**Kick-off: toy quadcopter with propeller guards**

A toy company that runs its own assembly and packing lines wants a quadcopter for first-time fliers, indoors and in the garden. They will fly into walls. It takes 100,000 a year. Our factory cost must stay under 12 dollars with the battery, without transmitter and charger.

Flight
- Mass 116 g ready to fly, without accessories.
- 7 minutes per charge, on about 13 W in hover.
- Carries a 10 g accessory.
- Holds its height hands-off, and rolls over on command.
- 50 m radio range at 2.4 GHz in the open.
- The flier can tell nose from tail at dusk.

Knocks
- Drifting into a flat wall at 1 m/s must not bring the blades into contact with anything.
- A broken blade or guard is replaced at home with one small screwdriver.

It must fit what the buyer already sells
- Packing tray: 380 x 380 x 70 mm inside, craft packed fully built.
- Battery: one-cell pouch, 43 x 25 x 8 mm, 3.7 V, 650 mAh, 25 C, 17 g, on a short lead with a polarised two-pole plug. It comes out for charging without tools.
- Accessories: they slide into a T-groove under the body, 9 mm wide and 1.2 mm high, with a 5.4 mm throat.
- Optional landing legs: at four places, two 3.3 mm sockets 6.8 mm apart and 5 mm deep. The craft must also land without them.

Standards: EN 71-1 and IEC 62115 for the toy, including a blocked drive; EN 300 328 for the radio.

We have a toolroom, plastics and die-casting shops, presses, turning, wire forming, printing and an electronics line. Regular suppliers cover small motors, bearings, springs, sheet, rubber, foam, extrusions, fasteners and cells.

Please come back with a layout, the choices behind it, and a straight account of any target you miss.

---

## What the targets add up to

With its accessory the craft should weigh 126 g. At 1 m/s that is ½ × 0.126 × 1² = 63 mJ for the guards to absorb. The cell holds 0.65 Ah × 3.7 V = 2.4 Wh. Seven minutes at 13 W take 1.5 Wh, which leaves a reserve for climbs and the low-voltage cut-off. The tray allows 190 mm from the middle to the outermost guard.

## Large, slow propellers on small motors

For a given lift, ideal hover power is inversely proportional to propeller diameter. A 60 mm propeller straight on a small motor needs 135/60 = 2.25 times the power of a 135 mm one, so I take 135 mm.

Each rotor then needs about 3.4 mN m at 4,500 rpm in hover. An 8.5 x 20 mm coreless brushed motor gives 0.75 mN m/A. Driven directly it would draw 3.4/0.75 = 4.5 A, or 18 A for four, above the cell's 25 × 0.65 = 16 A. Brushless motors could do it, but each needs a three-phase driver, and the 12 dollar aim rules that out. One transistor per brushed motor is enough.

So each motor drives its rotor through one spur stage of 9 and 54 teeth, 6 to 1. The drive gives 5 mN m continuously and 7 mN m at peak. On a full charge the propeller reaches about 5,700 rpm and asks for 3.4 × (5,700/4,500)² = 5.5 mN m. That is above the continuous figure and within the peak, so full throttle is for bursts. Lift rises by the same square, to 1.6 times the weight.

## Two shells that close four arms

The rotors stand at ±78 mm along and ±82 mm across. That leaves 21 and 29 mm between neighbouring propeller discs.

A one-piece frame with a small canopy would need less plastic, but its arms would be open channels, soft in twist, with bare wires. I use two full-plan ABS shells that meet at a seam, with 0.92 mm walls and 14 mm arms. Fourteen screws from the belly close them, and eight more hold the pods' outer tips. ABS moulds flat and takes tapping screws. I draw the craft on its back, with the belly toward +z.

## Keeping a 0.4 module mesh true

The gears need a 12.6 mm centre distance. Seats moulded straight into the shells would let warped thin walls move it. Instead, one PA6 carrier per pod holds both the motor and the rotor's bearing tube.

Two oil-soaked bronze bushes, 18 mm apart over their outer faces, guide a 1.95 mm stainless shaft with 0.05 mm of play. Ball bearings would cost more, and the side load is small. If a guard gives way and something knocks the hub sideways with 10 N, the shaft sees 10 × 13.3/0.728 = 183 MPa at the bush's face. Hard-drawn wire takes that.

The controller limits a motor to 2 A, so the most that it can drive the rotor with is 2 × 0.75 × 6 = 9 mN m before losses, or 0.83 N at the teeth. The pinion is PA6 and the gear acetal, a pair that runs dry. Gear and propeller adapter press over knurls until their blind bores bottom on the shaft, which sets 0.3 mm of float at each bush without a gauge.

For a fall on the hub I allow 50 N. The carrier's legs pass it to ribs in the lower shell. I estimate that they hold 80 N, still to be tested.

## Guards for a bump

A full hoop round each propeller would add 2π × 76.3 × 224/360 = 298 mm of rim, about 2.7 g each at 2 x 5 mm, or 11 g in all. I guard the outward side only. Each rim has a 76.3 mm radius, centred 15.5 mm outboard of its rotor, and spans 136 degrees. Rim and blade tip are 23 mm apart in the middle and about 13 mm at the rim's ends.

Guards moulded onto the frame would enlarge its tool from about 206 to 342 mm, and one broken rim would scrap the frame. So each is a separate PP piece with two screws and a tongue. Its three spokes are 5.2 mm deep at the root and 2.2 mm at the rim. They run level under the blades and curl up late, for the most part outside the sweep. I estimate 7 N or 85 mJ before a spoke reaches a blade.

## Battery, rail and feet

The cell lies between flat end walls under a belly hatch, pressed by a foam pad that shrinks from 3 to 2 mm. A screwed lid fails the no-tools rule, and a loose snap lid gets lost. This hatch is pressed at a thumb ring, slid 4 mm toward the tail and swung open, and its pins stay in the shell. A square hook, two side tabs and the pins bear under the belly's skin, so a push from the cell cannot open it. The accessory groove is part of the hatch.

Four tinted polycarbonate caps under the pods cover the lamps and serve as feet. They stand 5.2 mm below the rail. Anything deeper needs the legs.

## Electronics and wires

One 36 mm square board sits at the middle of the craft, with the inertial sensor. A barometer under open-cell foam serves height hold. The aerial is a 31 mm wire: 300/2.44/4 = 31 mm, a quarter wave.

A blocked motor of 0.62 ohm would draw more than 5 A. The controller therefore limits the current and stops all motors after 0.3 s at the limit. The slide switch feeds only the lamps and the regulator for controller, radio and sensors; with it off, pull-downs hold the motors off.

Each arm carries the motor pair on one side and the lamp pair on the other, through notched ribs. Two clips hold the lamp pair against the pod's lower wall, clear of the gears. Blue lamps and black propellers mark the front, red lamps and white propellers the tail, and a white lamp the nose.

## Tools for 100,000 craft

All the solid plastic pieces are injection moulded, and most of their deep walls have draft. One guard, one carrier, one gear set and one cap serve all four corners; the caps differ only in tint. That keeps the tool count down for the cost aim. The shells are fed from the hidden side through four stubs each. The hatch's rail lips are formed through windows in its plate, without slides. Shafts are cut from wire, knurled and ground. Motors, bushes, lamps, connectors, switch, cell and screws are bought.

## Assembly and repair

The four drives are built on the bench. Lamps, switch and nose lens go into the lower shell, then the drives, board and plugs. Lamps, radio and motors can be tested before the upper shell closes. Guards, caps, propellers and battery follow. All 46 screws are 1.4 mm with one cross drive, in two lengths, so one screwdriver replaces a propeller (one screw) or a guard (two).

## Check against the brief

**Mass, 116 g: missed.** My sum of the pieces is about 133 g, of which the shells are a third. Their walls are already as thin as I trust us to mould at this size. I see no cheap way to save the 17 g: would you accept 133 g?

**Hover power, 13 W: to be measured with the open guards,** since 3.5 A × 3.7 V = 13 W leaves no margin, **and missed if the blades have to be enclosed:** it rises as weight to the power 1.5, so 11 g more already takes 13 × (144/133)^1.5 = 15 W. **Seven minutes: met by calculation with the open guards,** since 0.65/3.5 gives 11 minutes of pure hover; mixed flying is to be tested.

**10 g accessory: shown only for a full charge with the open guards,** at a lift of 1.6 × 133/143 = 1.5 times the weight. I estimate 1.2 at 3.7 V, which is thin; the lift at the low-voltage cut-off must be worked out before release. **Rolls, height hold and 50 m range: to be tested.** Rolls belong to the first minutes of a charge.

**Wall at 1 m/s: to be tested.** The built craft with accessory brings 72 mJ against an estimated 85 mJ for one guard. But a nose-on hit lands 47.5 degrees off the rim's middle, where the blade is 19 mm away, not 23. Two guards share that hit, about 36 mJ each. What one guard takes there has still to be calculated; under 36 mJ, the spokes must be deeper. The guards are no crash protection: they are open above and below, leave gaps of 106 to 128 mm between them, and yield at about 8 N along the rotor's axis. A child's fingers or face can reach the turning blades there. That hazard stays open. Pack and manual tell the flier to keep fingers, hair and face away, but a toy laboratory has to accept the blades as they are. If it doesn't, they must be enclosed; this adds more than the hoops' 11 g, so lift, hover power, motors, the wall bump and the propeller's replacement at home have to be worked out again.

**Tray: met,** 332 x 342 x 57 mm. **Battery and leg sockets: met,** with a bay of 44 x 27 mm, 10 mm deep with the foam, and sockets of 3.3 mm, 6.8 mm apart and 5 mm deep. **Accessory groove: met,** 9 x 1.2 mm with a 5.4 mm throat and a flat floor, since a catch ramp 0.7 mm high would leave 1.2 − 0.7 = 0.5 mm. Whether the accessories stay put in flight without one is to be tested. **Tool-free battery: met. Landing without legs: met** on the caps. **Nose and tail at dusk: met in layout,** brightness to be tested. **Home repair: met,** but either hand of propeller fits every adapter, and the owner has to go by a small moulded dot.

**EN 71-1, IEC 62115 and EN 300 328: to be tested. Blocked drive: open.** If a MOSFET fails closed, the controller can't stop its motor, and 5.3 A won't blow the 10 A fuse. Each motor needs its own cut-out, which isn't in the model yet. **Volume: not shown.** The processes suit it, but 46 screws are a lot of driving, 4.6 million a year; line rate to be planned and tested. **12 dollars: not costed;** parts, tools and labour must be priced before we order tools.

The model that follows has no enclosure for the blades. Please don't release the craft until the laboratory has accepted them open and each motor has its own cut-out.

design.py (build123d, millimetres) builds the pieces and their assembly, and ends with product, the parts list, where each made piece names the folder of its shop programs. Its other words: bodies: what moves as one, the first standing still; joins: how the copies of a body hold; joints: a tree, each at 0 in the pose drawn; after: joints that move first; holds_by: the pair that keeps a setting, or hand, or load; stops: copies that meet at the end of a range; couples: gears, screws, belts and cables; cables: drawn only; order: each copy with the way it comes from, and how far; show: about six seconds of the product at work; limbs: a latch, tab or flap that bends as part of its piece; yearly: how many are made in a year; spec: the ratings, loads, sizes and flows of such a product; turn: leaves its place by turning; drives: what moves each axis; tools: tool points with their payload; balances: it walks, flies, swims or balances. Part 1 of 2:

FILE: design.py
"""Toy quadcopter with propeller guards. It lies on its back: +x is the nose, +z the belly."""

import math
from functools import cache
from itertools import accumulate

from build123d import *


# ---- Layout. Craft coordinates start in the middle of the seam between the shells. Pod coordinates start on a
# ---- rotor's axis, in the seam, with x pointing outward along the arm.
SEAM = 35  # above the floor, on which the guards rest
ROTOR_X, ROTOR_Y = 78, 82
ARM_ANGLE = 47.5
CORNERS = {"front right": (1, 1), "front left": (1, -1), "rear left": (-1, -1), "rear right": (-1, 1)}
BLADE_ANGLES = (139.5, 14.5, 71, 98.5)
WALL = 0.92
DRAFT = 1.5
CRUSH, SLACK = 0.1, 0.06  # a side: how far a seat's ribs are crushed by the bought part, and the room between them
GLUE_GAP = 0.1  # a side

# ---- Tapping screws, 1.4 mm
SCREW_D, SCREW_HEAD_D, SCREW_HEAD_H = 1.4, 2.7, 1.16
SCREW_LONG, SCREW_SHORT = 5, 4
PILOT_D, CLEAR_D, BOSS_D, WELL_D = 1.1, 1.8, 3.2, 3.4
COLLAR_H = 0.8  # round the foot of each well: it locates the boss that the screw goes into
HULL_SCREWS = [(46.5, 12.3, 42), (2, 23.3, 90), (-45.7, 11, 122)]  # x, y, and the way of the rib that ties it to the wall
ROOT_SCREW_FRONT, ROOT_SCREW_REAR, ARM_SCREW, CARRIER_SCREW = -75.5, -81, -31.5, -25  # along the arm
CARRIER_SEAT = 2

# ---- Sculpted bodies: height of the foot, height of the top, and rows from front to back round one side.
# ---- A row is foot x, y; shoulder x, y, z; top x, y.
BELLY = 14
HULL = (0, BELLY, (
    (52.5, 0, 50.5, 0, 9.5, 36.8, 0), (52, 7.5, 49.8, 7, 9.5, 36.8, 6.5), (49, 14.5, 47, 13, 10, 36.3, 12.5),
    (44, 20, 42, 17.3, 11, 33.5, 15.6), (36.5, 23.7, 34.8, 19.8, 12, 28.5, 17), (25, 25, 24, 21.2, 12.3, 20, 18.2),
    (10, 24.6, 10, 21.3, 12.3, 8, 18.7), (-5, 23.4, -5, 20.7, 12.3, -5, 18.4), (-18, 21.7, -18, 19.6, 12.3, -15.5, 17.5),
    (-30, 20, -29.5, 18.2, 11.5, -23, 16.4), (-40, 17.8, -39.3, 16.4, 10, -28, 13.6), (-47, 15, -46.3, 13.8, 8.5, -30.8, 10.2),
    (-51.7, 10.7, -50.8, 9.9, 8, -32.4, 6.7), (-53, 5.3, -52, 5, 8, -33.3, 3.3), (-53.2, 0, -52.2, 0, 8, -33.6, 0)))
CHIN = (0, 6.5, (
    (57.2, 0, 56.7, 0, 5.5, 53.5, 0), (56.7, 5.5, 56.2, 5.3, 5.5, 53.2, 4.3), (54.8, 10.4, 54.4, 9.9, 5.5, 52, 7.8),
    (50, 12, 50, 11.4, 5.5, 49, 8.8), (45, 10, 45.3, 9.5, 5.5, 46.5, 7), (43, 5, 43.4, 4.8, 5.5, 45.3, 3.6), (42.6, 0, 43, 0, 5.5, 45, 0)))
DECK = 13  # of a pod, on which its light cap sits
CUP = (2.5, DECK, (
    (18.8, 0, 18.5, 0, 8.5, 18.2, 0), (17.4, 3.7, 17.1, 3.5, 8.5, 16.9, 3.2), (13, 7.3, 12.8, 7, 8.5, 12.8, 6.3),
    (7.8, 11.4, 7.7, 10.8, 8.5, 8, 8.8), (0, 13.9, 0.2, 13.2, 8.5, 2, 9.8), (-7, 12, -6.5, 11.4, 8.5, -2.9, 8.5),
    (-12.8, 7.4, -11.5, 7.1, 8.5, -6, 5.7), (-17.6, 3.3, -15.6, 3.3, 8.5, -7.6, 2.8), (-19.7, 0, -17.3, 0, 8.5, -8, 0)))
CAP = (DECK, 19, (
    (18.1, 0, 17.8, 0, 18, 15.2, 0), (16.8, 3.1, 16.5, 2.9, 18, 14.4, 1.6), (12.7, 6.2, 12.5, 5.8, 18, 11.5, 3),
    (7.9, 8.7, 7.7, 8.1, 18, 7.2, 4.3), (2, 9.6, 2, 9, 18, 2.6, 4.9), (-2.8, 8.3, -2.5, 7.8, 18, -0.6, 4.3),
    (-5.8, 5.6, -5.3, 5.3, 18, -2.4, 2.9), (-7.3, 2.8, -6.8, 2.6, 18, -3.3, 1.4), (-7.7, 0, -7.2, 0, 18, -3.5, 0)))
KEEL = (16, 21.5, (
    (9, 0, 7.5, 0, 20.3, 3.2, 0), (7.4, 2, 6.3, 1.7, 20.4, 2.6, 0.9), (3.3, 3.3, 2.8, 2.9, 20.7, 1, 1.4), (-1.3, 3.6, -1.3, 3.1, 20.8, -1.1, 1.5),
    (-4.7, 2.6, -4.4, 2.3, 20.8, -2.7, 1.1), (-6, 0, -5.5, 0, 20.8, -3.4, 0)))
CAP_X, CAP_PILOT_R, CAP_WALL, CAP_SEAT = 2, 8.3, 1.05, 1.2
CREST = 21.2  # of the cockpit and the motors' hoods
CANOPY = (0, 17.5, (
    (57.3, 0, 51, 0, 12.5, 14, 0), (56.6, 6, 50.3, 5, 12.6, 13.7, 1), (53.7, 10.9, 48, 9, 12.9, 13, 1.9), (49, 14.7, 44.5, 12.3, 13.4, 12, 2.6),
    (44, 20.1, 40, 15.5, 14, 10.6, 3.2), (36.5, 23.8, 33.5, 18, 14.8, 8.7, 3.7), (25, 25, 23, 19.5, 15.7, 5.8, 4.1), (10, 24.6, 9.5, 20, 16.1, 2, 4.3),
    (-5, 23.5, -4.7, 19.6, 16.1, -1.7, 4.1), (-18, 21.8, -17, 18, 15.5, -5, 3.8), (-30, 20.1, -28, 16, 14.2, -8, 3.3), (-40, 17.9, -37, 14, 12.8, -10.2, 2.7),
    (-47, 15.1, -43.3, 11.8, 11.8, -11.8, 2.1), (-51.7, 10.8, -47.3, 8.5, 11.2, -12.9, 1.5), (-53, 5.3, -48.6, 4.3, 11, -13.6, 0.7), (-53.2, 0, -48.8, 0, 11, -13.8, 0)))
COCKPIT = (12, CREST, (
    (34, 0, 23, 0, 20.2, 10, 0), (31.5, 4.2, 21.5, 3, 20.3, 9.5, 1), (24, 8.7, 17, 6, 20.5, 8, 2), (11.5, 11, 9, 7.6, 20.7, 5.3, 2.6),
    (-2, 10.2, -1, 7, 20.7, 2, 2.4), (-14, 7, -9, 4.8, 20.5, -1, 1.7), (-20.5, 3.2, -13.2, 2.2, 20.3, -2.7, 0.8), (-22, 0, -14.2, 0, 20.2, -3.2, 0)))
TAIL = (0, 3.2, (
    (-45, 0, -45.3, 0, 2.6, -47, 0), (-45.5, 6, -45.8, 5.8, 2.6, -47.3, 4.5), (-48.5, 11, -48.6, 10.6, 2.6, -49, 8), (-53, 11, -52.9, 10.6, 2.6, -52, 8.2),
    (-56.5, 8, -56.2, 7.7, 2.6, -54.3, 6), (-58.6, 4.2, -58.2, 4, 2.6, -55.8, 3.1), (-59.3, 0, -58.9, 0, 2.6, -56.3, 0)))
HOOD_END, HOOD_SILL = -10.5, 5.8  # the hood covers the motor and is open toward the shaft's tube
HOOD = (2, CREST, (
    (6.2, 0, 4.9, 0, 20, 3.7, 0), (4.6, 3.9, 3.6, 3.3, 20, 2.7, 2.5), (-0.5, 6, -0.6, 5, 20, -1, 3.9), (-7, 6.7, -7, 5.9, 20, -7, 4.4),
    (-13.5, 6.8, -13.5, 6.3, 20, -13.3, 4.7), (-19.3, 4.7, -18.8, 4.3, 20, -17.6, 3.2), (-22, 0, -21.2, 0, 20, -19.5, 0)))

# ---- Arms and pods
ARM_W, ARM_H, ARM_EDGE = 14, 2.6, 1
ARM_END = -4  # inside the pod
WAIST_R, ARMPIT_X, ARMPIT_R = 41, 38, 10
RIDGE_H, RIDGE_W, RIDGE_FOOT, RIDGE_FROM, RIDGE_FADE = 5.8, 1, 11.4, -48.5, -63
CHEVRONS, CHEVRON_AT, CHEVRON_PITCH, CHEVRON_W, CHEVRON_DEEP = 5, -35, 2.5, 1.4, 0.45
PAD_FROM, PAD_TO, PAD_W, PAD_H, PAD_RIM = -72.5, -58.5, 10.6, 7, 0.6
LEG_SOCKET_X, LEG_SOCKET_PITCH, LEG_SOCKET_D, LEG_SOCKET_FLOOR = -65.8, 6.8, 3.3, 2
POD_R, POD_H = 15, 3
LUG_R, LUG_ANGLE, LUG_W, LUG_OUT, LUG_H = 18.1, 48, 7, 21.2, 2.9
LUG_SOCKET, LUG_SEAT = 1.3, 2.4
EAR_X, EAR_Y, EAR_OUT, EAR_W, EAR_H = 16.5, 5.7, 19.2, 14.8, 4
TONGUE_X, TONGUE_W, TONGUE_T, TONGUE_TIP, TONGUE_H = 15.3, 4.6, 2.6, 1.3, 8  # of the middle spoke
VENTS = [(-13, 4.3, 25), (-6.3, 9, 30)]  # x, y, and the way of the long diagonal
CAP_SCREW, POD_LAMP = 13.1, -1
LAMP_CLIPS, CLIP_GAP = [(-10.3, -5.5, 8.8), (-18.8, -15.7, 3.4)], 1.05  # from, to, lowest z: they pinch the lamp's pair to the cup's wall
LAMP_LEAD_D = 0.65  # 30 AWG; the pair lies side by side in the clips
HAND_MARK_D = 2  # a dot on each clockwise propeller and on the hood of its motor
GUIDES, WIRE_Y = (-41, -54), 4  # cross ribs with a notch for each pair of wires
TOP_GROW, TOP_H, TOP_EDGE = 0.2, 4.7, 3.2  # the upper shell stands out a little all round
DOME_H = 5.2

# ---- Belly
BAY_FROM, BAY_TO, BAY_W, BAY_FLOOR = -15.4, 34.6, 27.4, 2.8
CELL_STOPS, LEAD_WAY = (-13.6, 30.9), 7.2  # the flat end walls for a 43 x 25 x 8 cell, and the way for its leads
RECESS_X, RECESS_R, RECESS_FLOOR, RECESS_SLOT_R = -20.5, 10.5, 8.5, 8.2
# The hatch is pressed at its thumb ring, slid toward the tail until its tabs stand in the notches, and swung open.
HATCH_T, HATCH_GAP, HATCH_SLIDE = 1.2, 0.25, 4
HATCH_END, HATCH_SIDE, HATCH_UNDER = BAY_TO - HATCH_GAP - 0.05, BAY_W / 2 - HATCH_GAP, BELLY - HATCH_T
NOTCH_X, NOTCH_L, NOTCH_Y, LEDGE_Y = 5, 5.4, 15.3, 14.1
LEDGE_Z = BELLY - WALL  # tabs, pins and hook all bear on the back of the belly's skin
TAB_FROM, TAB_L, TAB_Z = NOTCH_X - NOTCH_L / 2 + HATCH_SLIDE + 0.15, 5, 11.75
HINGE_X, HINGE_Z, KNUCKLE_R, KNUCKLE_Y, KNUCKLE_FRONT = -13.2, 12, 2, 15.3, 1
POCKET_FROM, POCKET_Y, SADDLE = -21.9, KNUCKLE_Y + 0.2, HINGE_Z - KNUCKLE_R - 0.1  # the knuckles slide on the pockets' floors
SLIT_TO, SLIT_Y = -9.6, 14.3  # a slit runs on from each pocket, beside the hatch
PIVOT_X, ENTRY_X = HINGE_X - HATCH_SLIDE, POCKET_FROM + KNUCKLE_R + 0.1  # where the hatch swings, and where its pins go in
PIN_D, PIN_Y, NECK = 1.9, 16.6, 0.3  # the pins snap through a neck that is so much too low
HEEL_Y, HEEL_Z = (10.8, 13.2), 10.85  # the heels pass their keepers only while the hatch lies flat
LATCH_W, LATCH_ROOT, LATCH_TIP, LATCH_Z, LATCH_T, CATCH = 14, 22.3, 37.3, 11.35, 1, 0.55  # a square hook behind the bay's front wall
PRESS_STOP = 11.95  # under the hatch's front corners
RAIL_FROM, RAIL_TO, RAIL_IN, RAIL_OUT, RAIL_H = 5.5, 22, 2.7, 6, 2.3
THUMB_X, THUMB_D, DIMPLE_X = 28, 8.5, 1
TAIL_SLOT_X, TAIL_SLOT_PITCH, SLOT_W = -40.9, 2.6, 1.2
NOSE_SLOTS = [(38.5, 11), (41.3, 8), (44, 4.2)]  # x, and how far out each runs
SWITCH_X, SWITCH_Y, SWITCH_FLOOR = 17.8, 16.6, 12
LENS_W, LENS_H, LENS_BACK, LENS_TIP = 10, 5.2, 53.4, 59.3

# ---- Drive
MODULE, PINION_TEETH, GEAR_TEETH, SHIFT, BACKLASH = 0.4, 9, 54, 0.35, 0.13
MOTOR_X = -MODULE * (PINION_TEETH + GEAR_TEETH) / 2
MOTOR_D, MOTOR_L, MOTOR_SHAFT_D, MOTOR_SHAFT_L, MOTOR_Z = 8.5, 20, 1, 4.5, 1.5
PINION_Z, PINION_W, PINION_GRIP, MOTOR_KNURL_D = 2.7, 3.3, 0.01, 1.1  # the bore centres on the motor's shaft, whose knurl bites into it
PINION_CAP_D, PINION_CAP = 2.4, 0.7
GEAR_Z, GEAR_W, GEAR_TOP = 3.2, 2.3, 6.6
SHAFT_D, SHAFT_FROM, SHAFT_TO = 1.95, -23, 5.7
PRESS_HUB_D, KNURL_BITE = 5, 0.08  # the acetal hubs of gear and adapter stretch over the knurls' crests
BUSH_BORE, BUSH_D, BUSH_L = 2, 5, 2.5
TUBE_FROM, TUBE_TO, END_FLOAT = -17, 1, 0.3  # at each bush, once the blind bores of gear and adapter have bottomed on the shaft's ends
CARRIER_WALL, SLEEVE_FROM, FOOT_ANGLE = 0.8, -12, 60
LEG_W, LEG_T, LEG_RIB, FOOT_R = 3.2, POD_H - WALL, 3.6, 11.8
ADAPTER_D, ADAPTER_FLAT, ADAPTER_STEP, ADAPTER_END = 4.2, 3.2, -24, -31.2

# ---- Propeller
PROP_D, PROP_Z, HUB_D, HUB_TOP = 135, -30.3, 6.6, -32.3
PLANFORM = [(2, -2.3), (10, -3.9), (PROP_D / 2 - 0.3, -6.8), (PROP_D / 2 - 0.3, 7.4), (18, 14.7), (9, 7), (2, 2.3)]
BLADE = [(1.5, -3.4, 6, 19, 1.7), (12.5, -4.7, 13.6, 22, 1.45), (23.5, -5.3, 15.2, 21, 1.25), (34.5, -5.8, 13.4, 17.5, 1.15), (45.5, -6.4, 11.5, 14.5, 1.08),
         (56.5, -6.9, 9.8, 12, 1.02), (67.5, -7.5, 8.2, 10.5, 1)]  # radius, front and back of the aerofoil
CAMBER, BLADE_EDGE = 0.045, 0.7

# ---- Guard
RIM_X, RIM_R, RIM_ANGLE, RIM_T, RIM_H, RIM_END_H, BALL_D = 15.5, 76.3, 68, 2, 7, 3, 5
RIM_Z, RIM_EDGE, RIM_LEAN = RIM_H / 2 - SEAM, 0.8, 0.5  # a band whose round edges lean out toward the belly and in toward the floor
SPOKE_W, SPOKE_FLAT, SPOKE_ANGLE, SPOKE_CURL = 3, 14, 53.7, 3.2
SPOKE_ROOT_T, SPOKE_END_T = 5.2, 2.2  # a guard takes a push of 7 N before a spoke reaches the blades
SPOKE_Z, SPOKE_END = -SPOKE_ROOT_T / 2 - 0.1, RIM_R - RIM_T / 2

# ---- Electrics
BOARD_W, BOARD_T, BOARD_Z, BOARD_CORNER = 36, 0.8, -1.8, 3
BOARD_SCREWS = [(sx * 12.5, sy * 12) for sx, sy in CORNERS.values()]
CELL_L, CELL_W, CELL_T, CELL_X = 43, 25, 8, 8.5
SWITCH_L, SWITCH_W, SWITCH_H, SWITCH_LEVER, SWITCH_TRAVEL, SWITCH_PITCH = 8.5, 3.7, 3.5, 3, 2, 2.5
LEVER_X, LEVER_Y = 2, 1.5
LED_D, LED_FLANGE, LED_H, LED_LEG, LED_PITCH = 3, 3.8, 5.2, 2, 2.5
LED_SEAT = LED_D + 2 * GLUE_GAP
POWER_X, POWER_FLANGE_L, POWER_FLANGE_T = -21.3, 9, 1
POWER_POSTS, POWER_POST_D = [(POWER_X, side * 3.2) for side in (1, -1)], 2  # of the upper shell, behind the socket's flange: they take the plug's push
PLUGS = {"power": (6, 4.6, 6, 2), "motor": (5.9, 4.5, 6, 2), "lamp": (4.3, 3.2, 4.2, 1.25)}  # socket's length, width, height; pitch
POWER_Z = RECESS_FLOOR - PLUGS["power"][2]
POWER_POST_END = 0.1 - POWER_Z
PLUG_HEAD, SOCKET_FLOOR, SOCKET_WALL, PLUG_GRIP = 2, 1.5, 0.5, 0.04
MOTOR_SOCKET, LAMP_SOCKET = (14.7, 6.2), (6.6, 15.2)  # in each quarter of the board
NOSE_SOCKET, SWITCH_SOCKET = (15.2, 0), (0, -15.2)  # board coordinates, as the next three
POWER_PAD, AERIAL_PAD, BAROMETER = (-15.6, 1.4), (0, 15.8), (-7, 0)
HATCH_FOAM, BAROMETER_FOAM = (12, 14, 3), (5, 5, 4)  # soft open-cell polyurethane; the cell squeezes its pad by a third, the barometer by a quarter

BASE = (Align.CENTER, Align.CENTER, Align.MIN)
HANG = (Align.CENTER, Align.CENTER, Align.MAX)
PODS = [Location((sx * ROTOR_X, sy * ROTOR_Y, 0), math.degrees(math.atan2(sy * math.tan(math.radians(ARM_ANGLE)), sx))) for sx, sy in CORNERS.values()]


def polar(r, angle):
    return r * math.cos(math.radians(angle)), r * math.sin(math.radians(angle))


def spot(frame, x, y=0, z=0):
    return (frame * Pos(x, y, z)).position


LUGS = [polar(LUG_R, side * LUG_ANGLE) for side in (1, -1)]
EARS = [(EAR_X, side * EAR_Y) for side in (1, -1)]
EDGE_SCREWS = [Location((x, side * y, 0), side * way) for x, y, way in HULL_SCREWS for side in (1, -1)]
SHELL_SCREWS = [*(at.position for at in EDGE_SCREWS), *(spot(pod, ARM_SCREW) for pod in PODS),
                *(spot(pod, ROOT_SCREW_FRONT if pod.position.X > 0 else ROOT_SCREW_REAR) for pod in PODS)]
SPRUE_STUBS = [spot(pod, LEG_SOCKET_X - LEG_SOCKET_PITCH / 2) for pod in PODS]
TOP_STUBS, TOP_STUB_D = [spot(pod, sum(GUIDES) / 2) for pod in PODS], 2.2  # the upper shell is gated on them, inside its arms


# ---------------------------------------------------------------- Features that several pieces use
def block(x0, x1, y0, y1, z0, z1, taper=0.0):
    """A box between the given faces; it narrows by taper from z0 to z1."""
    with BuildPart() as box:
        with BuildSketch(Plane.XY.offset(z0)):
            with Locations(((x0 + x1) / 2, (y0 + y1) / 2)):
                Rectangle(abs(x1 - x0), abs(y1 - y0))
        extrude(amount=z1 - z0, taper=taper)
    return box.part


def post(d, z0, z1, taper=0.0):
    """A round boss or core pin, d across at z0; it narrows by taper toward z1."""
    with BuildPart() as pin:
        with BuildSketch(Plane.XZ):
            Polygon((0, z0), (d / 2, z0), (d / 2 - abs(z1 - z0) * math.tan(math.radians(taper)), z1), (0, z1), align=None)
        revolve(axis=Axis.Z)
    return pin.part


@cache
def mound(shape, inset=0.0):
    """A smooth body that rises from its foot, rounds its shoulder and ends in a flat top. With inset: the room inside it, open below."""
    low, high, rows = shape
    rows = [(r, 1) for r in rows] + [(r, -1) for r in rows[-2:0:-1]]
    foot, shoulder, top = zip(*[(Vector(r[0], s * r[1], low), Vector(r[2], s * r[3], r[4]), Vector(r[5], s * r[6], high)) for r, s in rows])
    count, up, ribs = len(rows), Vector(0, 0, 1), []
    run = [0, *accumulate((foot[(k + 1) % count] - foot[k]).length for k in range(count))]

    def normal(lower, upper, k):
        before, here, after = (lower[i % count] + upper[i % count] for i in (k - 1, k, k + 1))
        return ((here - before).normalized() + (after - here).normalized()).cross(upper[k] - lower[k]).normalized()

    for k, (a, b, c) in enumerate(zip(foot, shoulder, top)):
        side, roof, rise = normal(foot, shoulder, k), normal(shoulder, top, k), b - a
        a -= side * inset
        a += rise * ((low - bool(inset) - a.Z) / rise.Z)
        ribs.append((a, b - (side + roof) * (inset / (1 + side.dot(roof))), c - (roof + up) * (inset / (1 + roof.Z))))
    rings = [[a * (1 - s) ** 3 + b * (3 * s * (1 - s)) + c * s**3 for a, b, c in ribs] for s in (k / 16 for k in range(17))]
    return Solid.make_loft([Wire([Edge.make_spline(ring, periodic=True, parameters=run)]) for ring in rings])


def cross_frame(width, height, edge, inset):
    """The four arms, with the webs between them."""
    half, slope = width / 2 - inset, math.tan(math.radians(ARM_ANGLE))
    inner, outer, pit = spot(PODS[0], ARM_END, half), spot(PODS[0], ARM_END, -half), ARMPIT_X - inset
    quarter = [(pit, outer.Y - (outer.X - pit) * slope), (outer.X, outer.Y), (inner.X, inner.Y)]
    side = [*quarter, (0, inner.Y - inner.X * slope), *[(-x, y) for x, y in quarter[::-1]]]
    with BuildPart() as frame:
        with BuildSketch(Plane.XY.offset(-bool(inset))) as plan:
            Polygon(*side, *[(-x, -y) for x, y in side], align=None)
            fillet([v for v in plan.vertices() if abs(v.X) < 0.01], WAIST_R + inset)
            fillet([v for v in plan.vertices() if abs(abs(v.X) - pit) < 0.01], ARMPIT_R + inset)
            fillet([v for v in plan.vertices() if abs(v.Y) > ROTOR_Y - 15], half - 2)
        extrude(amount=height - inset + bool(inset), taper=DRAFT)
        if edge > inset + 0.2:
            fillet(frame.faces().sort_by(Axis.Z)[-1].edges(), edge - inset)
    return frame.part


def drum(radius, height, edge, inset):
    """A pod's round wall and its rounded shoulder."""
    with BuildPart() as ring:
        add(post(2 * (radius - inset), -bool(inset), height - inset, DRAFT))
        if edge > inset + 0.2:
            fillet(ring.faces().sort_by(Axis.Z)[-1].edges(), edge - inset)
    return ring.part


def ribbed_seat(d, mouth, floor, taper=0.0):
    """The hole for a bought round part of diameter d: it has room all round, and four ribs that the part crushes."""
    with BuildPart() as seat:
        add(post(d + 2 * SLACK, floor, mouth, -taper))
        with PolarLocations(d / 2 - CRUSH + 0.3, 4, 45):
            add(post(0.6, floor, mouth), mode=Mode.SUBTRACT)
        add(post(d + 2 * SLACK + 0.5, mouth, mouth + math.copysign(0.7, floor - mouth), 30))
    return seat.part


def tongue(grow, height):
    """The wedge by which a guard's middle spoke plugs into the tip of its pod; grown, its socket."""
    with BuildPart() as plug:
        for z in (0, height):
            back, front = TONGUE_X + 0.012 * z, TONGUE_X + TONGUE_T + (TONGUE_TIP - TONGUE_T) * z / TONGUE_H
            with BuildSketch(Plane.XY.offset(z)):
                with Locations(((back + front) / 2, 0)):
                    RectangleRounded(front - back + 2 * grow, TONGUE_W - 0.06 * z + 2 * grow, 0.4 + grow)
        loft()
    return plug.part


def lens_seat():
    """Half of the groove that takes the nose lens's flange, before it is cut."""
    return block(LENS_BACK - 1.1, 58, -LENS_W / 2 - 2.2, LENS_W / 2 + 2.2, -1, 12, -0.7)


def lens_room():
    """What each shell leaves free for the nose lens and its lamp."""
    with BuildPart() as room:
        with BuildSketch(Plane.YZ.offset(LENS_BACK)):
            Ellipse(LENS_W / 2 + 0.1, LENS_H / 2 + 0.1)
        extrude(amount=8)
        add(block(LENS_BACK - 0.1, LENS_BACK + 1.2, -LENS_W / 2 - 1.1, LENS_W / 2 + 1.1, -1, LENS_H / 2 + 0.4))
        add(block(LENS_BACK - 2, LENS_BACK, -LED_FLANGE / 2 - 0.3, LED_FLANGE / 2 + 0.3, -1, LED_FLANGE / 2 + 0.3))
    return room.part


# ---------------------------------------------------------------- Lower shell
def ridge(inset):
    """The roof-shaped underside of an arm; toward the root a flat triangle takes its crest."""
    slope = (RIDGE_H - ARM_H) / ((RIDGE_FOOT - RIDGE_W) / 2)
    base, top, drop = ARM_H - inset - 0.2, RIDGE_H - inset, inset * math.hypot(1, slope)
    foot, crest = (RIDGE_W / 2 + (RIDGE_H - drop - z) / slope for z in (base, top))
    with BuildPart() as roof:
        with BuildSketch(Plane.YZ.offset(RIDGE_FADE - 0.5)):
            Polygon((-foot, base), (foot, base), (crest, top), (-crest, top), align=None)
        extrude(amount=-POD_R + 3 - RIDGE_FADE)
        split(bisect_by=Plane((RIDGE_FROM, 0, top), z_dir=(ARM_H - RIDGE_H, 0, RIDGE_FROM - RIDGE_FADE)), keep=Keep.BOTTOM)
    return roof.part


def pad_plan(inset):
    half, tip = PAD_W / 2 - inset, PAD_TO - inset
    side = [(PAD_FROM + inset, -half), (PAD_TO - 4 - 0.3 * inset, -half), (tip, 2.6 - PAD_W / 2 + 0.5 * inset)]
    return side + [(x, -y) for x, y in side[::-1]]


@cache
def lower_limb(inset):
    """Ridge, leg pad and pod cup of one arm, in pod coordinates."""
    with BuildPart() as limb:
        add(drum(POD_R, POD_H, 0.8, inset))
        add(mound(CUP, inset))
        add(ridge(inset))
        with BuildSketch(Plane.XY.offset(0.5)):
            Polygon(*pad_plan(inset), align=None)
        extrude(amount=PAD_H - inset - 0.5, taper=1)
        if inset:  # the room in the cup's tip runs down to the seam
            with BuildSketch(Plane.XY.offset(-1)):
                Polygon((11, 1.3 * inset - 9.1), (15, 1.3 * inset - 5.9), (15, 5.9 - 1.3 * inset), (11, 9.1 - 1.3 * inset), align=None)
            extrude(amount=CUP[0] + 0.1)
    return limb.part


def belly_pockets(grow):
    """Battery bay, round recess, hinge pockets and their slits, the tabs' notches, and the switch's recess."""
    over = BELLY + 1
    with BuildPart() as pockets:
        add(block(CELL_STOPS[0] - grow, CELL_STOPS[1] + grow, -BAY_W / 2 - grow, BAY_W / 2 + grow, over, BAY_FLOOR - grow, 0.7))
        add(block(BAY_FROM - grow, BAY_TO + grow, -BAY_W / 2 - grow, BAY_W / 2 + grow, over, PRESS_STOP - grow))
        add(block(CELL_STOPS[1] - 1, BAY_TO + grow, -LATCH_W / 2 - 0.3 - grow, LATCH_W / 2 + 0.3 + grow, PRESS_STOP, LATCH_Z - 1.25 - grow))
        add(block(BAY_FROM - grow, CELL_STOPS[0] + 1, -LEAD_WAY / 2 - grow, LEAD_WAY / 2 + grow, RECESS_FLOOR + 1, BAY_FLOOR + 2 - grow, 1))
        with BuildSketch(Plane.XY.offset(over)):
            with Locations((RECESS_X + 5, 0)):
                SlotCenterToCenter(10, 2 * (RECESS_R + grow))
        recess = extrude(amount=RECESS_FLOOR - grow - over, taper=8, mode=Mode.PRIVATE)
        add(recess & block(-40, CELL_STOPS[0] + 1, -15, 15, 0, 20))
        for side in (1, -1):
            add(block(POCKET_FROM - grow, HINGE_X + KNUCKLE_FRONT + 0.1 + grow, side * 9, side * (POCKET_Y + grow), SADDLE - grow, over, -0.7))
            add(block(HINGE_X, SLIT_TO + grow, side * 12, side * (SLIT_Y + grow), SADDLE - grow, over, -0.7))
            add(block(NOTCH_X - NOTCH_L / 2 - grow, NOTCH_X + NOTCH_L / 2 + grow, side * 12, side * (NOTCH_Y + grow), over, TAB_Z - 0.1 - grow))
        add(block(SWITCH_X - 4.3 - grow, SWITCH_X + 4.3 + grow, 12, SWITCH_Y + 2.8 + grow, over, SWITCH_FLOOR - grow, 1))
    return pockets.part


@cache
def lower_form(inset):
    """The lower shell's outside; with inset, the room inside it."""
    with BuildPart() as form:
        add(cross_frame(ARM_W, ARM_H, ARM_EDGE, inset))
        add([mound(HULL, inset), mound(CHIN, inset)])
        with Locations(*PODS):
            add(lower_limb(inset))
        add(belly_pockets(inset), mode=Mode.SUBTRACT)
    return form.part


def wells(grow):
    """Screw wells and leg sockets, which are sunk from the outside."""
    with BuildPart() as sunk:
        with Locations(*SHELL_SCREWS):
            add(post(WELL_D + 2 * grow, WALL - grow, BELLY, -0.7))
        with Locations(*[spot(pod, CARRIER_SCREW) for pod in PODS]):
            add(post(WELL_D + 2 * grow, CARRIER_SEAT + WALL - grow, RIDGE_H + 1, -0.7))
        with Locations(*[spot(pod, LEG_SOCKET_X + side * LEG_SOCKET_PITCH / 2) for pod in PODS for side in (1, -1)]):
            add(post(LEG_SOCKET_D + 2 * grow, LEG_SOCKET_FLOOR - grow, PAD_H + 1, -0.7))
    return sunk.part


def tab_channels():
    """The slits beside the hatch, down to the bay's floor, along which its tabs go under their ledges."""
    with BuildPart() as channels:
        for side in (1, -1):
            add(block(NOTCH_X + NOTCH_L / 2, TAB_FROM + TAB_L + 0.25, side * 13, side * LEDGE_Y, BAY_FLOOR, BELLY + 1))
    return channels.part


def bay_windows():
    """Openings under the ledges that keep the hatch's pins, tabs and hook."""
    with BuildPart() as windows:
        for side in (1, -1):
            add(block(ENTRY_X - PIN_D / 2 - 0.1, HINGE_X + KNUCKLE_FRONT + 0.1, side * POCKET_Y, side * (PIN_Y + 0.2), SADDLE - 2, LEDGE_Z))
            add(block(NOTCH_X + NOTCH_L / 2, TAB_FROM + TAB_L + 0.25, side * LEDGE_Y, side * NOTCH_Y, 1, LEDGE_Z))
        add(block(BAY_TO, BAY_TO + 2, -LATCH_W / 2 - 0.3, LATCH_W / 2 + 0.3, LATCH_Z - 3, LATCH_Z + LATCH_T + 0.1))
    return windows.part


def hinge_fittings():
    """On each side, the keeper in front of the open hatch's heel and the neck behind its pin."""
    low, back, front = HINGE_Z + PIN_D / 2 - 0.1 - NECK, ENTRY_X + PIN_D / 2 + 0.05, PIVOT_X - 0.85
    with BuildPart() as fittings:
        with BuildSketch(Plane.XZ.offset(-HEEL_Y[0])):
            Polygon((PIVOT_X + 0.9, SADDLE - 0.3), (CELL_STOPS[0], SADDLE - 0.3), (CELL_STOPS[0], HEEL_Z - 0.15), (PIVOT_X + 0.9, HEEL_Z - 0.15), align=None)
            with Locations((PIVOT_X, HINGE_Z)):
                Circle(KNUCKLE_R + 0.09, mode=Mode.SUBTRACT)
        extrude(amount=HEEL_Y[0] - HEEL_Y[1] + 0.3)
        with BuildSketch(Plane.XZ.offset(-POCKET_Y)):
            Polygon((back, LEDGE_Z), (front - 0.2, low), (front, low), (front, LEDGE_Z + 0.3), (back, LEDGE_Z + 0.3), align=None)
        extrude(amount=POCKET_Y - PIN_Y - 0.2)
        mirror(about=Plane.XZ)
    return fittings.part


def power_pocket():
    """The battery's socket goes through it from the inside, up to its flange."""
    length, width, _, _ = PLUGS["power"]
    with BuildPart() as pocket:
        with BuildSketch(Plane.XY.offset(RECESS_FLOOR + 0.1)):
            with Locations((POWER_X, 0)):
                Rectangle(width + 0.2, length + 0.2)
        extrude(amount=POWER_Z - RECESS_FLOOR, taper=-1)
    return pocket.part


def lamp_seat(grow=0.0):
    """A 3 mm LED goes through the deck from the inside, up to its flange, and stands under the cap."""
    with BuildPart() as seat:
        with Locations((POD_LAMP, 0)):
            add([post(LED_FLANGE + 2 * (GLUE_GAP + grow), DECK - 2, DECK + 1), post(LED_SEAT + 2 * grow, DECK, DECK + 2.2 - 2 * grow)])
    return seat.part


def limb_fittings():
    """What stands on the outside of one arm: lugs, the pad's rim and ribs, the cap's pilot, the lamp's collar."""
    with BuildPart() as fittings:
        with BuildSketch():
            with PolarLocations(0, 2, -LUG_ANGLE, 4 * LUG_ANGLE):
                Polygon((POD_R - 2, -LUG_W / 2 - 0.4), (LUG_OUT - 1, -LUG_W / 2), (LUG_OUT, 1.1 - LUG_W / 2), (LUG_OUT, LUG_W / 2 - 1.1),
                        (LUG_OUT - 1, LUG_W / 2), (POD_R - 2, LUG_W / 2 + 0.4), align=None)
        extrude(amount=LUG_H, taper=DRAFT)
        with BuildSketch():
            with Locations((EAR_OUT - 4, 0)):
                RectangleRounded(8, EAR_W, 1.5)
        extrude(amount=EAR_H, taper=DRAFT)
        with BuildSketch(Plane.XY.offset(PAD_H - 0.3)):
            Polygon(*pad_plan(0.15), align=None)
            Polygon(*pad_plan(1.05), align=None, mode=Mode.SUBTRACT)
        extrude(amount=PAD_RIM + 0.3)
        for side in (1, -1):
            add(block(-89, PAD_FROM + 0.5, side * (PAD_W / 2 - 1.15), side * (PAD_W / 2 - 0.05), 2, PAD_H - 0.1, 0.7))
        with BuildSketch(Plane.XZ):
            Polygon((PAD_TO - 0.5, 3), (PAD_TO + 4.3, 3), (PAD_TO + 4.3, 4.5), (PAD_TO - 0.5, PAD_H - 0.3), align=None)
        extrude(amount=0.45, both=True)
        with BuildSketch(Plane.XY.offset(DECK - 0.3)):
            with Locations((CAP_X, 0)):
                Circle(CAP_PILOT_R)
                Circle(CAP_PILOT_R - 1, mode=Mode.SUBTRACT)
            split(bisect_by=Plane.YZ.offset(4), keep=Keep.BOTTOM)
        extrude(amount=1.2)
        with Locations((POD_LAMP, 0)):
            add(post(LED_FLANGE + 2.1, DECK - 0.3, DECK + 2.1))
    return fittings.part


def limb_ribs():
    """What stands in the room of one arm: the solid tip of the pod, the cap's boss, seats for the carrier's feet, the web of the pad, wire guides."""
    with BuildPart() as ribs:
        add(block(POD_R - 1.1, 20, -8, 8, DECK, -1.5, 0.7))
        with Locations((CAP_SCREW, 0)):
            add(post(BOSS_D, DECK, 8.6, 0.7))
        with PolarLocations(0, 2, -FOOT_ANGLE, 4 * FOOT_ANGLE):
            add(block(FOOT_R, POD_R, -0.6, 0.6, LEG_T, DECK, -0.6))
        for start, end, low in LAMP_CLIPS:
            for side in (1, -1):
                add(block(start, end, side * CLIP_GAP / 2, side * (CLIP_GAP / 2 + 1), DECK if low > RIDGE_H else 8, low, 0.6))
        add(block(PAD_FROM, PAD_TO, -1.3, 1.3, PAD_H, 3, 0.7))
        for x in GUIDES:
            add(block(x - 0.55, x + 0.55, -ARM_W / 2, ARM_W / 2, RIDGE_H, -1.5, 0.7))
    return ribs.part


def pod_openings():
    """The vents of a pod, and the notches for the two screws in its wide lug."""
    with BuildPart() as openings:
        with BuildSketch(Plane.XY.offset(DECK)):
            with Locations(*[Location((x, side * y), side * way) for x, y, way in VENTS for side in (1, -1)]):
                Polygon((2.2, 0), (0.3, 1.45), (-2.2, 0), (-0.3, -1.45), align=None)
        extrude(amount=4 - DECK, taper=0.7)
        with BuildSketch(Plane.XY.offset(DECK + 1)):
            with Locations(*[Location((x, y), math.copysign(75, y)) * Pos(2, 0) for x, y in EARS]):
                SlotCenterToCenter(4, WELL_D + 0.2)
        extrude(amount=WALL - DECK - 1, taper=0.7)
    return openings.part


def limb_cuts():
    """Holes, vents, notches and chevrons of one arm."""
    with BuildPart() as cuts:
        with BuildSketch(Plane.XY.offset(2)):
            for k in range(CHEVRONS):
                x = CHEVRON_AT - k * CHEVRON_PITCH
                for side in (1, -1):
                    Polygon(*[(x, 1.3 * side), (x - 3.8, 5.1 * side), (x - 3.8 - CHEVRON_W, 5.1 * side), (x - CHEVRON_W, 1.3 * side)][::side], align=None)
        extrude(amount=5)
        add([ridge(CHEVRON_DEEP), block(-60, -30, -7, 7, 0, ARM_H - CHEVRON_DEEP)], mode=Mode.SUBTRACT)
        with Locations(*LUGS):
            add([post(BOSS_D + 0.8, -1, LUG_SOCKET), post(CLEAR_D, 0, LUG_H), post(WELL_D, LUG_SEAT, LUG_H + 1)])
        add(pod_openings())
        with Locations(*EARS):
            add(post(CLEAR_D, -1, 2))
        add([tongue(0.12, TONGUE_H + 1), block(TONGUE_X - 0.4, TONGUE_X + TONGUE_T + 0.4, -TONGUE_W / 2 - 0.4, TONGUE_W / 2 + 0.4, 0, 0.5, 45)])
        with Locations((CAP_SCREW, 0)):
            add(post(PILOT_D, 8, DECK + 1))
        with BuildSketch(Plane.XY.offset(DECK - 2)):  # a window in the deck, under the cap
            Polygon((2.6, -6.6), (7, -6.4), (10.4, -4.6), (10.4, 4.6), (7, 6.4), (2.6, 6.6), align=None)
        extrude(amount=2.5)
        add(lamp_seat())
        with Locations((LEG_SOCKET_X, 0)):
            add(post(PILOT_D, 2, PAD_H + 1))
        with Locations((CARRIER_SCREW, 0)):
            add(post(CLEAR_D, 0, RIDGE_H - 1))
        for x in GUIDES:
            for side in (1, -1):
                add(block(x - 1, x + 1, side * (WIRE_Y - 1.1), side * (WIRE_Y + 1.1), -2, 0.7))
    return cuts.part


def belly_cuts():
    """Grilles, scoops, and the openings for the switch, the battery's socket and the hatch's pins."""
    with BuildPart() as cuts:
        with BuildSketch(Plane.XY.offset(5)):
            with Locations((TAIL_SLOT_X, 0)):
                RectangleRounded(13, 15.6, 2.5)
            with BuildSketch(mode=Mode.PRIVATE) as scoop:
                Polygon((-45, 10.4), (-34.6, 10.2), (-35.4, 15.2), (-39, 14.6), align=None)
                fillet(scoop.vertices(), 0.6)
            add([scoop.sketch, mirror(scoop.sketch, Plane.XZ, mode=Mode.PRIVATE)])
        extrude(amount=10)
        add(mound(HULL, 0.35), mode=Mode.SUBTRACT)
        with BuildSketch(Plane.XY.offset(7)):
            with Locations((TAIL_SLOT_X, 0)):
                with GridLocations(TAIL_SLOT_PITCH, 6.6, 4, 2):
                    SlotOverall(4.8, SLOT_W, rotation=90)
            for x, reach in NOSE_SLOTS:
                with Locations((x, (reach + 0.7) / 2), (x, -(reach + 0.7) / 2)):
                    SlotOverall(reach - 0.7, SLOT_W, rotation=90)
            for start, span in ((126, 32), (202, 32)):
                SlotArc(Edge.make_three_point_arc(*[Vector(RECESS_X, 0) + polar(RECESS_SLOT_R, start + span * k / 2) for k in range(3)]), SLOT_W)
            with Locations((RECESS_X + 0.6, RECESS_SLOT_R), (RECESS_X + 0.6, -RECESS_SLOT_R)):
                SlotOverall(5.2, SLOT_W)
        extrude(amount=8)
        add([power_pocket(), tab_channels()])
        for side in (1, -1):
            add(block(ENTRY_X - PIN_D / 2 - 0.1, ENTRY_X + PIN_D / 2 + 0.05, side * (POCKET_Y - 0.5), side * (PIN_Y + 0.2), HINGE_Z, BELLY + 1))
        with Locations((SWITCH_X, SWITCH_Y)):
            add(block(-SWITCH_L / 2 - GLUE_GAP, SWITCH_L / 2 + GLUE_GAP, -SWITCH_W / 2 - GLUE_GAP, SWITCH_W / 2 + GLUE_GAP, 7, SWITCH_FLOOR - WALL))
            add(block(-2.5, 2.5, -1.25, 1.25, 10, SWITCH_FLOOR + 1))
    return cuts.part


@cache
def make_lower_shell():
    with BuildPart() as room:
        add(lower_form(WALL))
        add(wells(WALL), mode=Mode.SUBTRACT)
        with Locations(*PODS):
            add(limb_ribs(), mode=Mode.SUBTRACT)
        with Locations(*EDGE_SCREWS):
            add(block(0, 5, -1.6, 1.6, BELLY, 0, 0.7), mode=Mode.SUBTRACT)
        add(lens_seat(), mode=Mode.SUBTRACT)
        add(block(SWITCH_X - SWITCH_L / 2 - 1.1, SWITCH_X + SWITCH_L / 2 + 1.1, BAY_W / 2, SWITCH_Y + SWITCH_W / 2 + 1.1, BELLY, 8.2, 0.7), mode=Mode.SUBTRACT)
        add(block(POWER_X - 3.5, POWER_X + 3.5, -4.2, 4.2, RECESS_FLOOR, POWER_Z + POWER_FLANGE_T, 0.7), mode=Mode.SUBTRACT)
    with BuildPart() as shell:
        add(lower_form(0))
        with Locations(*PODS):
            add(limb_fittings())
        add(room.part, mode=Mode.SUBTRACT)
        add(wells(0), mode=Mode.SUBTRACT)
        # collars that locate the upper shell and the carriers, bosses for the board, and the sprues' stubs
        for z, places in ((0, SHELL_SCREWS), (CARRIER_SEAT, [spot(pod, CARRIER_SCREW) for pod in PODS])):
            with Locations(*places):
                add(post(WELL_D + 2 * WALL - 0.15, z + 0.2, z - COLLAR_H) - post(BOSS_D + 0.7, z - COLLAR_H, z, 10))
        with Locations(*EDGE_SCREWS):  # these collars are open toward the upper shell's wall
            add(block(1.2, 4, -3, 3, 0, -COLLAR_H - 0.5), mode=Mode.SUBTRACT)
        with Locations(*SPRUE_STUBS):
            add(post(2.5, LEG_SOCKET_FLOOR - 0.5, BOARD_Z, 1))
        with Locations(*BOARD_SCREWS):
            add(post(BOSS_D + 0.3, BAY_FLOOR - 0.5, BOARD_Z, 1))
        with Locations(*PODS):
            add(limb_cuts(), mode=Mode.SUBTRACT)
        add([belly_cuts(), bay_windows(), lens_room()], mode=Mode.SUBTRACT)
        add(hinge_fittings())
        with Locations(*SHELL_SCREWS):
            add(post(CLEAR_D, -1, 2), mode=Mode.SUBTRACT)
        with Locations(*BOARD_SCREWS):
            add(post(PILOT_D, BOARD_Z, BAY_FLOOR - 0.8), mode=Mode.SUBTRACT)
    return shell.part


# ---------------------------------------------------------------- Upper shell, drawn with its canopy toward +z
@cache
def upper_form(inset):
    """The upper shell's outside; with inset, the room inside it."""
    with BuildPart() as cover:
        add(drum(POD_R + TOP_GROW, DOME_H, 4.2, inset))
        add(mound(HOOD, inset))
    with BuildPart() as form:
        add(cross_frame(ARM_W + 2 * TOP_GROW, TOP_H, TOP_EDGE, inset))
        add([mound(CANOPY, inset), mound(COCKPIT, inset)])
        with Locations(*PODS):
            add(cover.part)
    return form.part


def hood_mouth():
    """The open side of a motor's hood, where the shaft's tube stands free and the propeller's wash goes in."""
    return block(HOOD_END, 12, -10, 10, HOOD_SILL, CREST + 1, -4)


@cache
def make_upper_shell():
    with BuildPart() as room:
        add(upper_form(WALL))
        with Locations(*SHELL_SCREWS):
            add(post(BOSS_D, 0, 20, -0.6), mode=Mode.SUBTRACT)
        with Locations(*EDGE_SCREWS):
            add(block(0, 5, -0.5, 0.5, COLLAR_H + 0.2, 16, -0.6), mode=Mode.SUBTRACT)
        with Locations(*[pod * Rot(0, 0, side * FOOT_ANGLE) for pod in PODS for side in (1, -1)]):
            add(block(FOOT_R, POD_R + 1, -0.5, 0.5, 0, DOME_H, -0.6), mode=Mode.SUBTRACT)  # these take the rotor's thrust from the carrier
        with Locations(*[pod * Pos(MOTOR_X, 0) for pod in PODS]):
            for side in (1, -1):  # and these keep the motor from backing out of it
                add(block(-0.5, 0.5, side * 3.4, side * 8, MOTOR_L - MOTOR_Z + 0.3, CREST), mode=Mode.SUBTRACT)
        with Locations(*POWER_POSTS):
            add(post(POWER_POST_D + 0.1, 0, CREST, -0.55), mode=Mode.SUBTRACT)
        with Locations(Pos(*BAROMETER), Location((*BAROMETER, 0), 90)):  # a cross that holds the foam's dry face on the barometer
            add(block(-2.3, 2.3, -0.46, 0.46, BOARD_T - BOARD_Z + BAROMETER_FOAM[2], CREST, -0.55), mode=Mode.SUBTRACT)
        add(lens_seat(), mode=Mode.SUBTRACT)
    with BuildPart() as ear:
        with BuildSketch():
            with Locations((-1.5, 0)):
                SlotCenterToCenter(3, BOSS_D + 0.2)
        extrude(amount=TOP_H - 0.3, taper=1)
        fillet(ear.faces().sort_by(Axis.Z)[-1].edges(), 0.8)
    with BuildPart() as stub:
        with BuildSketch():
            SlotOverall(9, 3.2)
        extrude(amount=3.8, taper=3)
        fillet(stub.faces().sort_by(Axis.Z)[-1].edges(), 1)
    with BuildPart() as shell:
        add(upper_form(0))
        add(mound(TAIL))
        with Locations(*[Location((-48.8, side * 12.9, 0), side * 16) for side in (1, -1)]):
            add(stub.part)
        with Locations(*[pod * Location((x, y, 0), math.degrees(math.atan2(y, x))) for pod in PODS for x, y in EARS]):
            add(ear.part)
        add(room.part, mode=Mode.SUBTRACT)
        with Locations(*POWER_POSTS):
            add(post(POWER_POST_D, POWER_POST_END, 0))
        with Locations(*TOP_STUBS):
            add(post(TOP_STUB_D, TOP_H - 0.5, POWER_POST_END, 1))
        with Locations(PODS[0] * Pos(MOTOR_X - 3, 0), PODS[2] * Pos(MOTOR_X - 3, 0)):
            add(post(HAND_MARK_D + 0.4, CREST - 0.2, CREST + 0.3, 30))
        with Locations(*SHELL_SCREWS, *[spot(pod, x, y) for pod in PODS for x, y in EARS]):
            add(post(PILOT_D, -1, SCREW_SHORT - WALL + 0.65), mode=Mode.SUBTRACT)
        with Locations(*PODS):
            add(hood_mouth(), mode=Mode.SUBTRACT)
        with BuildSketch(Plane.XY.offset(11)):  # vents for the barometer
            with Locations((-29.5, 0)):
                with GridLocations(3, 9, 4, 2):
                    SlotOverall(6, SLOT_W, rotation=90)
        extrude(amount=9, mode=Mode.SUBTRACT)
        add(lens_room(), mode=Mode.SUBTRACT)
    return shell.part


# ---------------------------------------------------------------- Hatch, caps, lens, knob
def rail_windows():
    """Slots through the hatch under the lips of its rail, which is open toward the tail and closed at the nose."""
    with BuildPart() as windows:
        for side in (1, -1):
            add(block(RAIL_FROM, RAIL_TO - 1, side * RAIL_IN, side * (RAIL_OUT - 1.5), HATCH_UNDER - 1, BELLY + RAIL_H - 1.1))
    return windows.part

@cache
def make_hatch():
    along_y, hook, top = Location((HINGE_X, 0, HINGE_Z), (-90, 0, 0)), BAY_TO + WALL + 0.1, LATCH_Z + LATCH_T
    with BuildPart() as edge:  # pin, knuckle, heel, rib, tab and rail of one side
        with Locations(along_y):
            add(post(PIN_D, KNUCKLE_Y - 1, PIN_Y))
            chamfer(edge.edges().group_by(Axis.Y)[-1], 0.2)
            add(post(2 * KNUCKLE_R - 0.04, HEEL_Y[0], KNUCKLE_Y))
        add(block(HINGE_X + KNUCKLE_FRONT, 0, 0, PIN_Y, 0, BELLY), mode=Mode.SUBTRACT)
        add([block(POCKET_FROM, 0, 0, HEEL_Y[1], 0, HEEL_Z), block(CELL_STOPS[0] - 0.1, 0, 0, HEEL_Y[1], 0, HATCH_UNDER)], mode=Mode.SUBTRACT)
        add(block(HINGE_X, HINGE_X + KNUCKLE_FRONT, HEEL_Y[1], KNUCKLE_Y, HINGE_Z + 0.5, BELLY))
        with BuildSketch(Plane.XZ.offset(-HATCH_SIDE)):  # the rib lies beside the cell
            Polygon((HINGE_X, TAB_Z), (TAB_FROM + TAB_L, TAB_Z), (LATCH_ROOT - 2, HATCH_UNDER), (HINGE_X, HATCH_UNDER), align=None)
        extrude(amount=HATCH_SIDE - CELL_W / 2, dir=(0, -1, 0))
        with BuildSketch(Plane.XZ.offset(-CELL_W / 2)):
            Polygon((TAB_FROM, TAB_Z), (TAB_FROM + TAB_L, TAB_Z), (TAB_FROM + TAB_L, TAB_Z + 0.8), (TAB_FROM + TAB_L - 1, TAB_Z + HATCH_T),
                    (TAB_FROM, TAB_Z + HATCH_T), align=None)
        extrude(amount=NOTCH_Y - 0.2 - CELL_W / 2, dir=(0, 1, 0))
        add(block(RAIL_FROM, RAIL_TO, RAIL_IN, RAIL_OUT, BELLY, BELLY + RAIL_H))
    with BuildPart() as hatch:
        add(block(HINGE_X - KNUCKLE_R, HATCH_END, -HATCH_SIDE, HATCH_SIDE, HATCH_UNDER, BELLY))
        with BuildSketch(Plane.XZ):  # the rear edge is rounded about the hinge
            with Locations((HINGE_X, HINGE_Z)):
                Rectangle(4, 4, align=(Align.MAX, Align.MIN))
                Circle(KNUCKLE_R + 0.05, mode=Mode.SUBTRACT)
        extrude(amount=PIN_Y, both=True, mode=Mode.SUBTRACT)
        add([edge.part, mirror(edge.part, Plane.XZ, mode=Mode.PRIVATE)])
        add(rail_windows(), mode=Mode.SUBTRACT)
        with BuildSketch(Plane.XZ):  # latch: a tongue under the bay's front wall, and a square hook with a lead-in of 30 degrees
            Polygon((HATCH_END - 2, HATCH_UNDER), (HATCH_END - 0.4, LATCH_Z), (LATCH_TIP, LATCH_Z), (LATCH_TIP, top - 0.1), (hook + 0.4, top + 0.1 + CATCH),
                    (hook, top + 0.1 + CATCH), (hook, top), (HATCH_END, top), (HATCH_END, HATCH_UNDER), align=None)
        extrude(amount=LATCH_W / 2, both=True)
        with BuildSketch(Plane.XY.offset(BELLY)):  # thumb ring
            with Locations((THUMB_X, 0)):
                Circle(THUMB_D / 2)
                Circle(THUMB_D / 2 - 1, mode=Mode.SUBTRACT)
        extrude(amount=0.5)
        with Locations((DIMPLE_X, 0)):  # a shallow dimple, out of an accessory's way
            add(post(2.2, BELLY, BELLY - 0.25, 30), mode=Mode.SUBTRACT)
        with BuildSketch(Plane.XY.offset(HATCH_UNDER - 1)):  # notch for the cell's leads
            with Locations((-14, 0)):
                RectangleRounded(10, LEAD_WAY, 1)
        extrude(amount=4, mode=Mode.SUBTRACT)
    return hatch.part


def cap_form(inset):
    with BuildPart() as form:
        add([mound(CAP, inset), mound(KEEL, inset)])
        with Locations((CAP_SCREW, 0)):
            add(post(WELL_D + 2 * inset, DECK + CAP_SEAT * (1 - inset / CAP_WALL), KEEL[1], -1), mode=Mode.SUBTRACT)
    return form.part


@cache
def make_light_cap():
    with BuildPart() as cap:
        add(cap_form(0))
        add(cap_form(CAP_WALL), mode=Mode.SUBTRACT)
        with Locations((CAP_SCREW, 0)):
            add(post(CLEAR_D, DECK - 1, DECK + 2), mode=Mode.SUBTRACT)
    return cap.part


@cache
def make_nose_lens():
    """Its axis is z, from the back of its flange."""
    tip = LENS_TIP - LENS_BACK
    with BuildPart() as lens:
        for z, size in ((1.1, 1), (2.3, 0.99), (3.5, 0.97), (4.6, 0.87), (5.4, 0.66), (tip, 0.3)):
            with BuildSketch(Plane.XY.offset(z)):
                Ellipse(size * LENS_W / 2, size * LENS_H / 2)
        loft()
        with BuildSketch():
            RectangleRounded(LENS_W + 2, LENS_H + 0.6, 1)
        extrude(amount=1.1)
        add(post(LED_SEAT, 0, 2.9), mode=Mode.SUBTRACT)  # seat for a 3 mm LED
        with Locations((0, 0, 2.9)):
            Sphere(LED_SEAT / 2, mode=Mode.SUBTRACT)
    return lens.part


KNOB_L, KNOB_W, KNOB_H = 5.6, 3.7, 2.9


@cache
def make_switch_knob():
    with BuildPart() as knob:
        with BuildSketch():
            RectangleRounded(KNOB_L, KNOB_W, 0.5)
        extrude(amount=KNOB_H, taper=1)
        with Locations((0, 0, KNOB_H)):
            with GridLocations(1.2, 0, 4, 1):
                Box(0.45, KNOB_W + 1, 0.45, rotation=(0, 45, 0), mode=Mode.SUBTRACT)
        with BuildSketch():  # a rib on each side grips the lever
            Rectangle(LEVER_X + 2 * SLACK, LEVER_Y + 2 * SLACK)
            for side in (1, -1):
                with Locations((side * (LEVER_X / 2 - CRUSH + 0.3), 0), (0, side * (LEVER_Y / 2 - CRUSH + 0.3))):
                    Circle(0.3, mode=Mode.SUBTRACT)
        extrude(amount=SWITCH_LEVER - WALL - 0.3, mode=Mode.SUBTRACT)
    return knob.part


# ---------------------------------------------------------------- Guard, in pod coordinates
def spoke_height(reach):
    """Height of a spoke's middle at this distance from the centre of the rim."""
    return SPOKE_Z + (RIM_Z - SPOKE_Z) * (max(reach - SPOKE_FLAT, 0) / (SPOKE_END - SPOKE_FLAT)) ** SPOKE_CURL


def spoke(start, angle, widths):
    """From start on the pod into the rim at that angle. It is deep where it runs level, and curls down late, outside the blades."""
    start, centre = Vector(*start), Vector(RIM_X, 0)
    way = centre + polar(RIM_R - 0.4, angle) - start
    with BuildPart() as bar:
        for k, width in enumerate(widths):
            share = k / (len(widths) - 1)
            flat = start + way * share
            reach = (flat - centre).length
            slope = (spoke_height(reach + 0.01) - spoke_height(reach)) / 0.01
            depth = (SPOKE_ROOT_T + (SPOKE_END_T - SPOKE_ROOT_T) * share**2) * math.hypot(1, slope)
            with BuildSketch(Plane(flat + (0, 0, spoke_height(reach)), x_dir=(0, 0, 1), z_dir=way)):
                Ellipse(depth / 2, width / 2)
        loft()
    return bar.part


@cache
def make_guard():
    with BuildPart() as guard:
        for k in range(-5, 6):
            angle, high = k * RIM_ANGLE / 5, RIM_H + (RIM_END_H - RIM_H) * abs(k / 5) ** 2.6
            with BuildSketch(Plane(Vector(RIM_X, 0, RIM_Z) + polar(RIM_R, angle), x_dir=(0, 0, 1), z_dir=polar(1, angle + 90))):
                with BuildLine():
                    for up in (1, -1):
                        inner, tip, outer = (Vector((high - RIM_EDGE) / 2, RIM_LEAN) + polar(RIM_EDGE / 2, turn) for turn in (-70, 0, 88))
                        Line((0, -up * RIM_T / 2), inner * up)
                        ThreePointArc(inner * up, tip * up, outer * up)
                        Line(outer * up, (0, up * RIM_T / 2))
                make_face()
        loft()
        with Locations(*[Vector(RIM_X, 0, RIM_Z) + polar(RIM_R, side * RIM_ANGLE) for side in (1, -1)]):
            Sphere(BALL_D / 2)
        add(spoke((EAR_X + 0.5, 0), 0, (3.2, 4, 3.3, *[SPOKE_W] * 10)))
        for lug, side in zip(LUGS, (1, -1)):
            add(spoke(lug, side * SPOKE_ANGLE, [SPOKE_W] * 13))
        with PolarLocations(0, 2, -LUG_ANGLE, 4 * LUG_ANGLE):  # a heel behind each boss bears on the lug
            add(block(TONGUE_X + 0.1, LUG_R, -1, 1, 0, SPOKE_Z))
        with Locations(*LUGS):
            add([post(BOSS_D + 0.6, SPOKE_Z, LUG_SOCKET, 0.6), post(BOSS_D + 0.6, SPOKE_Z, 2 * SPOKE_Z, 0.6)])
        add([block(TONGUE_X, EAR_OUT, -TONGUE_W / 2 - 0.1, TONGUE_W / 2 + 0.1, SPOKE_Z, z) for z in (0, 2 * SPOKE_Z)])
        add(tongue(0, TONGUE_H))
        chamfer([e for e in guard.edges().filter_by(GeomType.CIRCLE) if abs(e.center().Z - LUG_SOCKET) < 0.01], 0.3)
        with Locations(*LUGS):
            add(post(PILOT_D, -6, 2), mode=Mode.SUBTRACT)
    return guard.part


# ---------------------------------------------------------------- Propeller, in pod coordinates
def blade_line(station, hand, face):
    """Points across the blade at one station, on its back (face -1), its middle (0) or its face (1)."""
    radius, lead, trail, angle, thick = station
    points = []
    for share in (0, 0.15, 0.35, 0.6, 0.8, 1):
        y = lead + (trail - lead) * share
        middle = PROP_Z + y * math.tan(math.radians(angle)) - CAMBER * (trail - lead) * (4 * share * (1 - share) - 0.6)
        points.append(Vector(radius, hand * y, middle + face * (BLADE_EDGE + (thick - BLADE_EDGE) * math.sin(math.pi * share**0.75)) / 2))
    return points
